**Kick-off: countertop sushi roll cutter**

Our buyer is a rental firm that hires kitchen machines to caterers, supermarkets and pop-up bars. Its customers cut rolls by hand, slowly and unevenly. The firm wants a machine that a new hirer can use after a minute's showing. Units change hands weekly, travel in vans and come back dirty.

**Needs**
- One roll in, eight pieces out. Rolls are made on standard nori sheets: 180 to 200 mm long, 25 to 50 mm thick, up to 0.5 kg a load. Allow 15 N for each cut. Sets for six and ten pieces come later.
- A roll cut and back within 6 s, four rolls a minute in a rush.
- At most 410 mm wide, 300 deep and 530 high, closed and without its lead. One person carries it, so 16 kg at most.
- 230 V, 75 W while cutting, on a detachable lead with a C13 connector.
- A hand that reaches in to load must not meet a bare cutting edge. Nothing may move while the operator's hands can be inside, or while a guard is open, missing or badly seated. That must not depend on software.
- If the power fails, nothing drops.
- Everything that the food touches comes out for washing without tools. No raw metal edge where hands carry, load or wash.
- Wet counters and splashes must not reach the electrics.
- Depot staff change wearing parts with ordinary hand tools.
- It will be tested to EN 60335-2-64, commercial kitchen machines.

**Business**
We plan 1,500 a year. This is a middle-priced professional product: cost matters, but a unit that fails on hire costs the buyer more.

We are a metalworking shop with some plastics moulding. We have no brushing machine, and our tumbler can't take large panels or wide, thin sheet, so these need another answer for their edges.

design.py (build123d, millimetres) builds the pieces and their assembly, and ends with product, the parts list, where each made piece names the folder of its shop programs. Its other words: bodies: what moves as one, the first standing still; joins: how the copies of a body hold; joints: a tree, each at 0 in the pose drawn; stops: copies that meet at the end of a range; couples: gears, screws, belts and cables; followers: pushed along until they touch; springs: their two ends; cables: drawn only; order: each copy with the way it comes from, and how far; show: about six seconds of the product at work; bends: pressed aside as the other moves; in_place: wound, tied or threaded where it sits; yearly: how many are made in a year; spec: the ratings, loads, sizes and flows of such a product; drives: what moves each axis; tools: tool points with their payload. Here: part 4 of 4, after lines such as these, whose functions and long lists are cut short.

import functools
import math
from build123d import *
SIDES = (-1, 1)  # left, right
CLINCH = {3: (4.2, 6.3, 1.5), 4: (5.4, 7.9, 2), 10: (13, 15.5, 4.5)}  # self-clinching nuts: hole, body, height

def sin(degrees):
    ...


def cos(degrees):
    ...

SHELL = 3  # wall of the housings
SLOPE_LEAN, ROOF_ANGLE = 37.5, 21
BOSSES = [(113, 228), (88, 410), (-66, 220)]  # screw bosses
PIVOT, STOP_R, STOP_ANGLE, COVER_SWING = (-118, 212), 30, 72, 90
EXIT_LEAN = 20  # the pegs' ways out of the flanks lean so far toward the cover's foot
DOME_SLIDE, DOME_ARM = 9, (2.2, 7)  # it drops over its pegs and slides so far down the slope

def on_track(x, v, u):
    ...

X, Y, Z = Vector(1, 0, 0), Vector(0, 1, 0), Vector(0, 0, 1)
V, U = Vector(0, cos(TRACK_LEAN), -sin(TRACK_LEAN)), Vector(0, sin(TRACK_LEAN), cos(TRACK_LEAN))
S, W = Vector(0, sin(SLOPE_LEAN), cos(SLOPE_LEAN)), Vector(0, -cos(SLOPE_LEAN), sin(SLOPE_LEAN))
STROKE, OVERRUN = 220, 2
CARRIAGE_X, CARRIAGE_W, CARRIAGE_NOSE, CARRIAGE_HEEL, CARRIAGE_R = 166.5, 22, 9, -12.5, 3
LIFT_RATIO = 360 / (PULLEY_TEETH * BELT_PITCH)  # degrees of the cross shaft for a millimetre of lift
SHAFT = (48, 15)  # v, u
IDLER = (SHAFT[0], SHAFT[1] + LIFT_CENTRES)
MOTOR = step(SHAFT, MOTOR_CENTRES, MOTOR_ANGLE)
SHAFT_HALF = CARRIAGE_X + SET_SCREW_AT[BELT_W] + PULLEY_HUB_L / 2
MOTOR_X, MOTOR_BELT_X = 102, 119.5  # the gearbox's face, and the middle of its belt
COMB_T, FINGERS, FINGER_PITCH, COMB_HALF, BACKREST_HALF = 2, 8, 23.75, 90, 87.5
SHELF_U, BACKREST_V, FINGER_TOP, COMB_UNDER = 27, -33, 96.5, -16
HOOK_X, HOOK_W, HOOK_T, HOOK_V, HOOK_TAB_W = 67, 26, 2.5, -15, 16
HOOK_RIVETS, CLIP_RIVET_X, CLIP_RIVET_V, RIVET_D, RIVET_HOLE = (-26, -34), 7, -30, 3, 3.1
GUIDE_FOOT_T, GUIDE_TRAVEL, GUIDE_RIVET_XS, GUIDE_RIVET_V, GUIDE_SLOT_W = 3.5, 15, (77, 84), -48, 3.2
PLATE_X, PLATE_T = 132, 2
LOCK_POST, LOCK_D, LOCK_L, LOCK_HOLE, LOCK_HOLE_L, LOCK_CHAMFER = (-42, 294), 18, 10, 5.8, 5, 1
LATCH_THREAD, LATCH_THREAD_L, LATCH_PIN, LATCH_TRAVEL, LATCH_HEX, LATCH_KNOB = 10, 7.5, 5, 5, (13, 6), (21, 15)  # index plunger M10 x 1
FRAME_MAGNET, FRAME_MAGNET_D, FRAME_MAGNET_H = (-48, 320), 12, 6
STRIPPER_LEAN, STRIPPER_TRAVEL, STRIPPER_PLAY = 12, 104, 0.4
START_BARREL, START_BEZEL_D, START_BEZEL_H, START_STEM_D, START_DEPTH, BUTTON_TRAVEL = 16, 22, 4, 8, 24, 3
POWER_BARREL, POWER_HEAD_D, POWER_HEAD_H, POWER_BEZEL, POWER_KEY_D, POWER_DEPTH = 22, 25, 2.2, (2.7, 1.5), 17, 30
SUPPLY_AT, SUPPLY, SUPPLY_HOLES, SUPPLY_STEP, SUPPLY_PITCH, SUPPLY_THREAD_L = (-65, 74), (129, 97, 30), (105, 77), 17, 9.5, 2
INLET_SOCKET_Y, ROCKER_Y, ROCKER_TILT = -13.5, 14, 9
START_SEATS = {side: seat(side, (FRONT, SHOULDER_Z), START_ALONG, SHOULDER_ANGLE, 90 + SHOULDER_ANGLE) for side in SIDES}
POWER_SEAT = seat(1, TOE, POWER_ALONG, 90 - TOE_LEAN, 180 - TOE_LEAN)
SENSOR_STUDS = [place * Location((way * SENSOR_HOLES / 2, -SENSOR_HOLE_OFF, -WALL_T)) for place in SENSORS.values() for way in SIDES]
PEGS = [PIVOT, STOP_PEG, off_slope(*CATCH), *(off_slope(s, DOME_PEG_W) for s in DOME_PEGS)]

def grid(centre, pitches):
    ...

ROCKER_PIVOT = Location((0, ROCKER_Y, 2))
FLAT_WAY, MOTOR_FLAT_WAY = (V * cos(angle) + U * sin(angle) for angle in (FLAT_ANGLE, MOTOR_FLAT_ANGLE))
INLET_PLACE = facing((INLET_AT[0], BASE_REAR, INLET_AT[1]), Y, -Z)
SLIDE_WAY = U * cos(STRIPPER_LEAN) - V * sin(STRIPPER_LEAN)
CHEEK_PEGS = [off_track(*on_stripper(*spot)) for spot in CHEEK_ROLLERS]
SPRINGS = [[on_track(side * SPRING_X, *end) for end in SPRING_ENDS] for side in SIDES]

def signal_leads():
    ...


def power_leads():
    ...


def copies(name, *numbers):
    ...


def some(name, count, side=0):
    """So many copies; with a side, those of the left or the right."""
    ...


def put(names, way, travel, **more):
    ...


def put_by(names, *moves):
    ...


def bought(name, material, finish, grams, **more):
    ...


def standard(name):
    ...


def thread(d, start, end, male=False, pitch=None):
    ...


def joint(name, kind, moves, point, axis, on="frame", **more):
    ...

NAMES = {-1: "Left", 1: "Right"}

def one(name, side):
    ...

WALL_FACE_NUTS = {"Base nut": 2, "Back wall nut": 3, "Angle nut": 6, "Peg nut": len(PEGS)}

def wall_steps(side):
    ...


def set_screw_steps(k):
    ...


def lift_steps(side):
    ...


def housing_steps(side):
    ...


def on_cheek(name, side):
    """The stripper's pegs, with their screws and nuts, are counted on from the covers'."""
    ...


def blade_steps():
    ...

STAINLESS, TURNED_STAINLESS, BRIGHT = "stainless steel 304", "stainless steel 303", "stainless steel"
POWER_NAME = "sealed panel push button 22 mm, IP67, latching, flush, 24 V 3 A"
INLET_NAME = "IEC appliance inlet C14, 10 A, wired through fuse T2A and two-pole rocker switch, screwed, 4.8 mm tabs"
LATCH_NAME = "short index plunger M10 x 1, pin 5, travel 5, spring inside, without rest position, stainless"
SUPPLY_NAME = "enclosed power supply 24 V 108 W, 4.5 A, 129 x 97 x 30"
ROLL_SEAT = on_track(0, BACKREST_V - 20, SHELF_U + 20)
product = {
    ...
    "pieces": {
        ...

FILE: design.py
        "Power switch key": bought(POWER_NAME, STAINLESS, BRIGHT, 5),
        "Power switch nut": bought(POWER_NAME, "nickel brass", "nickel", 5, threads=[thread(POWER_BARREL, (0, 0, -SHELL), (0, 0, -SHELL - 3), False, 1)]),
        "Switch plug": bought("keyed plug, two poles, for a push button's 2.8 mm tags", "PA6", "white plastic", 1.5),
        "Reed sensor": bought("flange reed sensor 23 x 14 x 6, normally open, 10-15 AT, 24 V 0.5 A, slotted, with lead and keyed plug", "PBT", "black plastic", 4),
        "Power supply": bought(SUPPLY_NAME, "aluminium", "aluminium", 340, threads=[thread(3, (*spot, 0), (*spot, SUPPLY_THREAD_L)) for spot in grid((0, 0), SUPPLY_HOLES)]),
        "Terminal cover": bought(SUPPLY_NAME, "PC", "clear", 2),
        "Mains inlet": bought(INLET_NAME, "PA6", "black plastic", 28), "Mains rocker": bought(INLET_NAME, "PA6", "black plastic", 1.5),
        "Wave washer": bought("wave spring 3.2 x 6, three turns of 0.15 strip, free height 1.5, 12 N at 0.75 high", "stainless spring steel 301", BRIGHT, 0.05, flexible=True),
        "Earth lug": bought("crimp ring terminal M4, 0.5-1.5 mm2", "copper, tinned", "tin", 0.6),
        "Guide rivet": bought("shoulder rivet 3 x 7, flat head 6, A2", STAINLESS, BRIGHT, 0.7, set=True),
        "Idler washer": bought("large washer ISO7093 M6, 18 x 1.6, A2", STAINLESS, BRIGHT, 2.8), "Supply washer": bought("large washer ISO7093 M3, 9 x 0.8, A2", STAINLESS, BRIGHT, 0.35),
        "Latch": bought(LATCH_NAME, TURNED_STAINLESS, BRIGHT, 9, threads=[thread(LATCH_THREAD, (0, 0, 0), (0, 0, -LATCH_THREAD_L), True, 1)]),
        "Latch pin": bought(LATCH_NAME, TURNED_STAINLESS, BRIGHT, 26),
        "Latch nut": bought("self-clinching nut M10 x 1, hardened stainless", STAINLESS, BRIGHT, 4, threads=[thread(LATCH_THREAD, (0, 0, -0.9), (0, 0, CLINCH[LATCH_THREAD][2]), False, 1)]),
        "Frame magnet": bought("magnet 12 x 6, 0.15 A m2, ferrite sealed in stainless steel, tapped M4", STAINLESS, BRIGHT, 3.5, threads=[thread(4, (0, 0, 0), (0, 0, FRAME_MAGNET_H))]),
        "Cover magnet": {"bought": "MAGNET 8x1"}, "Carriage magnet": {"bought": "MAGNET 6x3"}, "Insert": {"bought": "INSERT M4x8"},
        # Nuts, studs and standoffs that are clinched into 304 are of the hardened stainless kind.
        # Set screws, and the screws of rods, belt clamps, bearing housings, pegs, motor and blade frame, go in with thread lock, which joins doesn't list
        **{name: standard(size) for size, names in {
            "ISO7380 M3x4": ("Back wall screw", "Supply screw"), "ISO7380 M3x5": ("Angle screw",), "ISO7380 M3x6": ("Board screw", "Bearing screw"),
            "ISO7380 M3x12": ("Clamp screw",), "ISO7380 M4x6": ("Base screw", "Panel screw", "Bracket screw"),
            "ISO7380 M4x8": ("Housing screw", "Buffer screw", "Magnet screw"), "ISO7380 M4x10": ("Bar screw", "Foot screw", "Tie screw", "Stripper screw", "Motor post screw"),
            "ISO7380 M4x12": ("Peg screw",), "ISO7380 M4x25": ("Rod screw",), "ISO7380 M5x6": ("Post screw",), "ISO7380 M5x10": ("Motor screw",),
            "ISO7380 M6x35": ("Idler screw",), "ISO10642 M3x8": ("Inlet screw",), "ISO4026 M4x6": ("Pulley screw",), "ISO4026 M4x4": ("Collar screw",),
            "ISO10511 M3": ("Sensor nut",), "ISO10511 M4": ("Earth nut",), "ISO7040 M6": ("Idler nut",),
            "CLINCH M3": ("Back wall nut", "Angle nut", "Bearing nut", "Inlet nut"), "CLINCH M4": ("Base nut", "Peg nut", "Panel nut", "Foot nut", "Bracket nut"),
            "STUD M3x15": ("Sensor stud",), "STUD M4x10": ("Panel stud",), "STUD M4x16": ("Earth stud",), "STANDOFF M3x10": ("Standoff",),
            "RIVET 3x4.5": ("Hook rivet",), "RIVET 3x2.8": ("Clip rivet",), "RIVET 2x2": ("Finger rivet",)}.items() for name in names},
    },
    "bodies": {
        "frame": ["Base-1"],
        "cradle": ["Lower rod-1", "Upper rod-1", *some("Roller", 4), *some("Rod spacer", 4), *some("Collar", 2), *some("Collar screw", 2), "Left carriage-1", "Right carriage-1", *some("Rod screw", 4),
                   "Carriage magnet-1", *some("Belt clamp", 2), *some("Clamp screw", 4), "Cradle comb-1", *some("Cradle hook", 2), "Cradle clip-1", *some("Hook rivet", 4), *some("Clip rivet", 2),
                   *some("Finger rivet", 2)],
        "cross shaft": ["Cross shaft-1", *some("Bearing inner ring", 2), *some("Pulley", 2), "Shaft pulley-1", *copies("Pulley screw", 1, 2, 3, 4, 7, 8)],
        "motor output": ["Gearmotor output-1", "Motor pulley-1", *copies("Pulley screw", 5, 6)],
        "front cover": ["Front cover-1", "Cover magnet-1"],
        "power button": ["Power switch key-1"], "rocker": ["Mains rocker-1"],
        "stripper": ["Stripper-1", *some("Stripper roller", 4), *(part for name in ("Peg", "Peg screw", "Peg nut") for side in SIDES for part in on_cheek(name, side))],
        **{f"{NAMES[side].lower()} {name}": members for side in SIDES for name, members in {
            "idler": [one("Idler pulley", side)], "button": [one("Start switch stem", side), one("Button cap", side)], "latch": [one("Latch pin", side)],
            "guide": [f"{NAMES[side]} end guide-1", one("Guide shoe", side), *some("Guide rivet", 2, side), *some("Wave washer", 2, side)]}.items()},
    },
    "joins": [
        *[[insert, f"{NAMES[side]} housing-1", "press"] for side in SIDES for insert in some("Insert", len(BOSSES), side)],  # heat-set, on their knurl
        *[[nut, f"{NAMES[side]} wall-1", "press"] for side in SIDES for name, count in {**WALL_FACE_NUTS, "Bearing nut": 3, "Panel nut": 3, "Foot nut": 2}.items() for nut in some(name, count, side)],
        *[[part, sheet, "press"] for sheet, parts in {"Left wall-1": some("Standoff", 4) + some("Sensor stud", len(SENSOR_STUDS)), "Base-1": ["Earth stud-1", *some("Inlet nut", 2)],
                                                      "Motor bracket-1": some("Bracket nut", 4), "Rear panel-1": ["Panel stud-1"]}.items() for part in parts],
        *[[one("Latch nut", side), one("Frame plate", side), "press"] for side in SIDES],
        *[[nut, "Stripper-1", "press"] for side in SIDES for nut in on_cheek("Peg nut", side)],
        *[[plug, switch, "press"] for plug, switch in zip(some("Switch plug", 3), (*some("Start switch", 2), "Power switch-1"))],
        *[[one("Bearing inner ring", side), "Cross shaft-1", "press"] for side in SIDES],
        *[[one("Button cap", side), one("Start switch stem", side), "press"] for side in SIDES],
        *[[clip, wall, "glue"] for clip, wall in zip(some("Cable clip", 9), ["Left wall-1"] * 3 + ["Right wall-1"] * 3 + ["Back wall-1"] * 2 + ["Right wall-1"])],
        *[[one("Slot brush", side), f"{NAMES[side]} wall-1", "glue"] for side in SIDES], ["Sealant-1", "Back wall-1", "glue"],
        ["Front cover-1", "Cover magnet-1", "stake"], ["Upper cover-1", "Cover magnet-2", "stake"], ["Carriage magnet-1", "Left carriage-1", "glue"],
        ["Cradle clip-1", "Upper rod-1", "snap"], ["Crumb tray-1", "Base-1", "rests"],
        *[[cover, some("Peg", len(PEGS), side)[k], "snap"] for side in SIDES for cover, k in (("Front cover-1", 0), ("Front cover-1", 2), ("Upper cover-1", 3))],  # pivot, catch and bayonet
    ],
    "joints": [
        joint("lift", "slide", "cradle", on_track(0, 0, 0), U, range=[-OVERRUN, STROKE + OVERRUN]),
        joint("cross shaft", "hinge", "cross shaft", on_track(0, *SHAFT), X),
        joint("motor", "hinge", "motor output", on_track(MOTOR_X, *MOTOR), X),
        joint("cover", "hinge", "front cover", (0, *PIVOT), X, range=[0, COVER_SWING], holds_by=["Front cover-1", "Peg-3"]),
        joint("stripper", "slide", "stripper", (0, *CHEEK_PEGS[0]), SLIDE_WAY, range=[0, STRIPPER_TRAVEL]),
        joint("rocker", "hinge", "rocker", (INLET_PLACE * ROCKER_PIVOT).position, INLET_PLACE.y_axis.direction, range=[0, 2 * ROCKER_TILT]),
        joint("power", "slide", "power button", POWER_SEAT.position, -POWER_SEAT.z_axis.direction, range=[0, BUTTON_TRAVEL]),
        *[entry for side in SIDES for name in [NAMES[side].lower()] for entry in (
            joint(f"{name} idler", "hinge", f"{name} idler", on_track(side * CARRIAGE_X, *IDLER), X),
            joint(f"{name} start", "slide", f"{name} button", START_SEATS[side].position, -START_SEATS[side].z_axis.direction, range=[0, BUTTON_TRAVEL]),
            joint(f"{name} latch", "slide", f"{name} latch", on_track(side * PLATE_X, *LOCK_POST), X * -side, range=[0, LATCH_TRAVEL]),
            joint(f"{name} guide", "slide", f"{name} guide", on_track(side * GUIDE_RIVET_XS[0], GUIDE_RIVET_V, SHELF_U), X * side, "cradle",
                  range=[0, GUIDE_TRAVEL], holds_by=[one("Guide shoe", side), "Cradle comb-1"]))],
    ],
    "stops": [
        {"joint": "lift", "at": -OVERRUN, "between": ["Left carriage-1", "Buffer-1"]}, {"joint": "lift", "at": STROKE + OVERRUN, "between": ["Left carriage-1", "Buffer-2"]},
        *[{"joint": "cover", "at": end, "between": ["Front cover-1", "Peg-2"]} for end in (0, COVER_SWING)],
        *[{"joint": "stripper", "at": end, "between": [roller, "Frame plate-1"]} for end, roller in zip((0, STRIPPER_TRAVEL), some("Stripper roller", 2))],
        *[{"joint": f"{NAMES[side].lower()} guide", "at": end, "between": [rivet, "Cradle comb-1"]} for side in SIDES for end, rivet in zip((0, GUIDE_TRAVEL), some("Guide rivet", 2, side))],
    ],
    # Springs and weight keep the stripper under the edges until the shelf's nose lifts it, or the roll, if that stands higher.
    "followers": [{"joint": "stripper", "between": ["Stripper-1", "Cradle comb-1"], "toward": -1}],
    "springs": [{"copy": spring, "from": ["frame", list(low)], "to": ["stripper", list(high)]} for spring, (low, high) in zip(some("Stripper spring", 2), SPRINGS)],
    # The rods' ends, with their screws inside them, part the bristles.
    "bends": [[one("Slot brush", side), rod] for side in SIDES for rod in ("Lower rod-1", "Upper rod-1", *some("Rod screw", 2, side), *some("Rod spacer", 2, side))],
    "couples": [
        {"follows": "cross shaft", "drive": "lift", "ratio": -LIFT_RATIO, "between": ["Pulley-1", "Belt clamp-1"], "belt": "Lift belt-1"},
        {"follows": "motor", "drive": "cross shaft", "between": ["Motor pulley-1", "Shaft pulley-1"], "belt": "Motor belt-1"},
        *[{"follows": f"{NAMES[side].lower()} idler", "drive": "cross shaft", "between": [one("Idler pulley", side), one("Pulley", side)], "belt": one("Lift belt", side)} for side in SIDES],
    ],
    # 3.5 N m on a pitch radius of 15.9 mm gives 220 N, and 200 N past the belts; the bridge's limit of 3.6 A gives the peak.
    # Seven knives at 15 N take 105 N, the stripper 18 N, and the cradle's weight and the friction of rollers and brushes 60 N more.
    "drives": [{"joint": "lift", "by": ["Gearmotor-1", "Gearmotor output-1"], "rated": 200, "peak": 290, "speed": 100, "brake": True}],
    "tools": [{"on": "Cradle comb-1", "at": list(ROLL_SEAT), "payload_kg": 0.5}],
    # Mains, 100 to 240 V, 1 A: inlet with fuse and two-pole switch > brown and blue > supply L and N. It stays behind the sealed back wall; the side housings hold only 24 V.
    # Earth: inlet > the base's stud, and from it to the supply and the rear panel.
    # J1 is a shrouded Mini-Fit Jr. of 9 A and J2 a JST VH of 10 A, so the supply's and the motor's leads can't be swapped.
    # 24 V, 4.5 A: supply > red and black > J1. Control, 24 V, 60 mA: fuse F2 of 0.25 A > orange > power button (J11). 5 V, 20 mA: U1 on the board, for the controller U2.
    # Motor, 2.6 A rated and 3.6 A at the limit: J1 > contacts of K1 and K2 in series > bridge U3 (6 A) > J2 > red and black. D5 takes the motor's current when the contacts open.
    # U3 reports its current and its faults to U2, which takes more than 2.6 A in a stroke for a jam, and runs back.
    # Stop circuit: control 24 V > frame sensor (J5) > upper cover sensor (J10) > front cover sensor (J6) > left start (J7) > coil K1, and > right start (J8) > coil K2; any of them cuts the motor.
    # The sensors lie in the order in which the guards go on. U2 reads the circuit after each, and won't start until it has seen each guard open and shut once since the power came on.
    # Home sensor (J3) and top sensor (J4) go to inputs of U2; each closes some 3 mm before its end, and U2 runs on for a time that is set at the test.
    # U2's program is not part of this design. There is no brake coil, encoder or fan.
    "cables": [*power_leads(), *signal_leads()],
    "order": [
        {"put": ["Base-1"]}, put("Earth stud-1", -Z, 20), put(some("Inlet nut", 2), -Y, 5),
        *[put(part, Z, 60) for part in ("Earth lug-1", "Earth nut-1", *copies("Earth lug", 2, 3), "Earth nut-2")],
        {"group": "left wall", "steps": wall_steps(-1)}, put("@left wall", -X, 30), put_by(some("Base screw", 2, -1), X * 45, Z * 45, Y * 90),
        put("Front bar-1", X, 20), put("Bar screw-1", -X, 14),
        put("Back wall-1", X, 20), put(some("Back wall screw", 3, -1), X, 8), put(copies("Cable clip", 7, 8), V, 10),
        {"group": "lower rod", "steps": [{"put": ["Lower rod-1"]}, put("Roller-1", -X, 35), put("Roller-3", X, 35)]},
        {"group": "upper rod", "steps": [{"put": ["Upper rod-1"]}, put("Collar-1", -X, 150), put("Collar-2", X, 150), put(some("Collar screw", 2), V, 10), put("Roller-2", -X, 35), put("Roller-4", X, 35)]},
        put("@lower rod", X, 35), put("@upper rod", X, 35),
        {"group": "right wall", "steps": wall_steps(1)}, put("@right wall", X, 35),
        put_by(some("Base screw", 2, 1), -X * 45, Z * 45, Y * 90), put("Bar screw-2", X, 14), put_by(some("Back wall screw", 3, 1), -X * 30, Y * 120), {"put": ["Sealant-1"], "in_place": "poured"},
        # The shaft pulley goes in with one set screw started; the shaft is turned later, to bring that screw to the key.
        # The motor belt is hung over it before the shaft goes through.
        {"group": "shaft pulley", "steps": [{"put": ["Shaft pulley-1"]}, set_screw_steps(3)[1]]}, put_by("@shaft pulley", U * 50, -X * 8, Y * 130),
        {"put": ["Motor belt-1"], "in_place": "threaded"}, put("Cross shaft-1", X, 2 * SHAFT_HALF),
        *lift_steps(-1), *lift_steps(1), put_by("Pulley screw-7", FLAT_WAY * 60, -X * 20, Y * 90), put_by("Motor post-1", -X * 25, Y * 100), put("Motor post screw-1", X, 14),
        {"group": "motor", "steps": [{"put": ["Motor bracket-1"]}, put(some("Bracket nut", 4), Z, 5), put(["Gearmotor-1", "Gearmotor output-1"], -X, 40), put(some("Motor screw", 4), X, 12),
                                     put("Motor pulley-1", X, 30), *set_screw_steps(2)]},
        put_by("@motor", Z * 60 + Y * 10, -X * 8, Y * 140), put(some("Bracket screw", 4), -Z, 10), put_by("Motor post screw-2", -X * 70, Y * 100),
        put_by(["Power supply-1", "Terminal cover-1"], Z * 35, Z * 25 + Y * 3, Y * 130), put(some("Supply washer", 4), -Z, 8), put(some("Supply screw", 4), -Z, 8),
        put(["Mains inlet-1", "Mains rocker-1"], Y, 40), put(some("Inlet screw", 2), Y, 12),
        put_by("Controller board-1", X * 20, Y * 120), put_by(some("Board screw", 4), X * 30, Y * 90),
        # Belts and sensors are set now, with the lift running, and then the housings close them in.
        *housing_steps(-1), *housing_steps(1), put(some("Foot", 4), -Z, 10), put(some("Foot screw", 4), -Z, 14),
        {"group": "rear panel", "steps": [{"put": ["Rear panel-1"]}, put("Panel stud-1", Y, 14), put("Earth lug-4", -Y, 12), put("Earth nut-3", -Y, 12)]},
        put("@rear panel", Y, 70), put(some("Panel screw", 6), Y, 10),
        put_by("Crumb tray-1", -Y * 3, (Z - Y) * 10.2, -Y * 130),
        {"group": "cradle", "steps": [
            {"put": ["Cradle comb-1"]}, put(some("Cradle hook", 2), V, 30), put("Cradle clip-1", V, 30), put([*some("Hook rivet", 4), *some("Clip rivet", 2)], -U, 8), put(some("Finger rivet", 2), -V, 8),
            put("Left end guide-1", -X, 40), put("Right end guide-1", X, 40), put(some("Guide shoe", 2), U, 6), put(some("Wave washer", 4), -U, 4), put(some("Guide rivet", 4), U, 14)]},
        put_by("@cradle", U * 10, -V * 160),
        {"group": "blade frame", "steps": blade_steps()}, put_by("@blade frame", U * 16, -V * 200), *[put_by([one("Latch", side), one("Latch pin", side)], X * -side * 16, -V * 160) for side in SIDES],
        {"group": "upper cover", "steps": [{"put": ["Upper cover-1"]}, put("Cover magnet-2", -X, 10)]}, put_by("@upper cover", S * DOME_SLIDE, W * 60),
        {"group": "front cover", "steps": [{"put": ["Front cover-1"]}, put("Cover magnet-1", -X, 10)]},
        put("@front cover", Z * sin(EXIT_LEAN) - Y * cos(EXIT_LEAN), 100, turn={"at": [0, *PIVOT], "axis": list(X), "angle": SLOPE_LEAN}),
    ],
    "show": [
        {"move": {"power": BUTTON_TRAVEL, "left guide": 10, "right guide": 10}, "seconds": 0.3},
        {"move": {"left start": BUTTON_TRAVEL, "right start": BUTTON_TRAVEL}, "seconds": 0.2},
        {"move": {"lift": STROKE}, "seconds": 2.2, "steady": True},
        {"move": {"lift": 0}, "seconds": 2.2, "steady": True},
        {"move": {"left start": 0, "right start": 0}, "seconds": 0.2},
        {"move": {"cover": COVER_SWING, "power": 0}, "seconds": 0.8},
        {"move": {"cover": 0, "left guide": 0, "right guide": 0}, "seconds": 0.8},
    ],
    "spec": {
        "size": [370, 270, 475], "grams": 13000,
        "volts": 230, "watts": 75,
        "work": [{"drive": "lift", "by": "motor", "out": "lift", "travel": STROKE, "newtons": 183, "rated": 200}],
        # Seven knives at 15 N each: a finger bears one knife's share where the roll lies, and the upper rod bears them all.
        "loads": [{"on": "Cradle comb-1", "newtons": 15, "way": list(-U), "at": list(on_track(FINGER_PITCH / 2, BACKREST_V - 20, SHELF_U))},
                  *[{"on": one("Cradle hook", side), "newtons": 105 / 2, "way": list(-U), "at": list(on_track(side * HOOK_X, HOOK_RIVETS[1] - 4, COMB_UNDER))} for side in SIDES],
                  {"on": "Upper rod-1", "newtons": 105, "way": list(-U)}],
    },
}
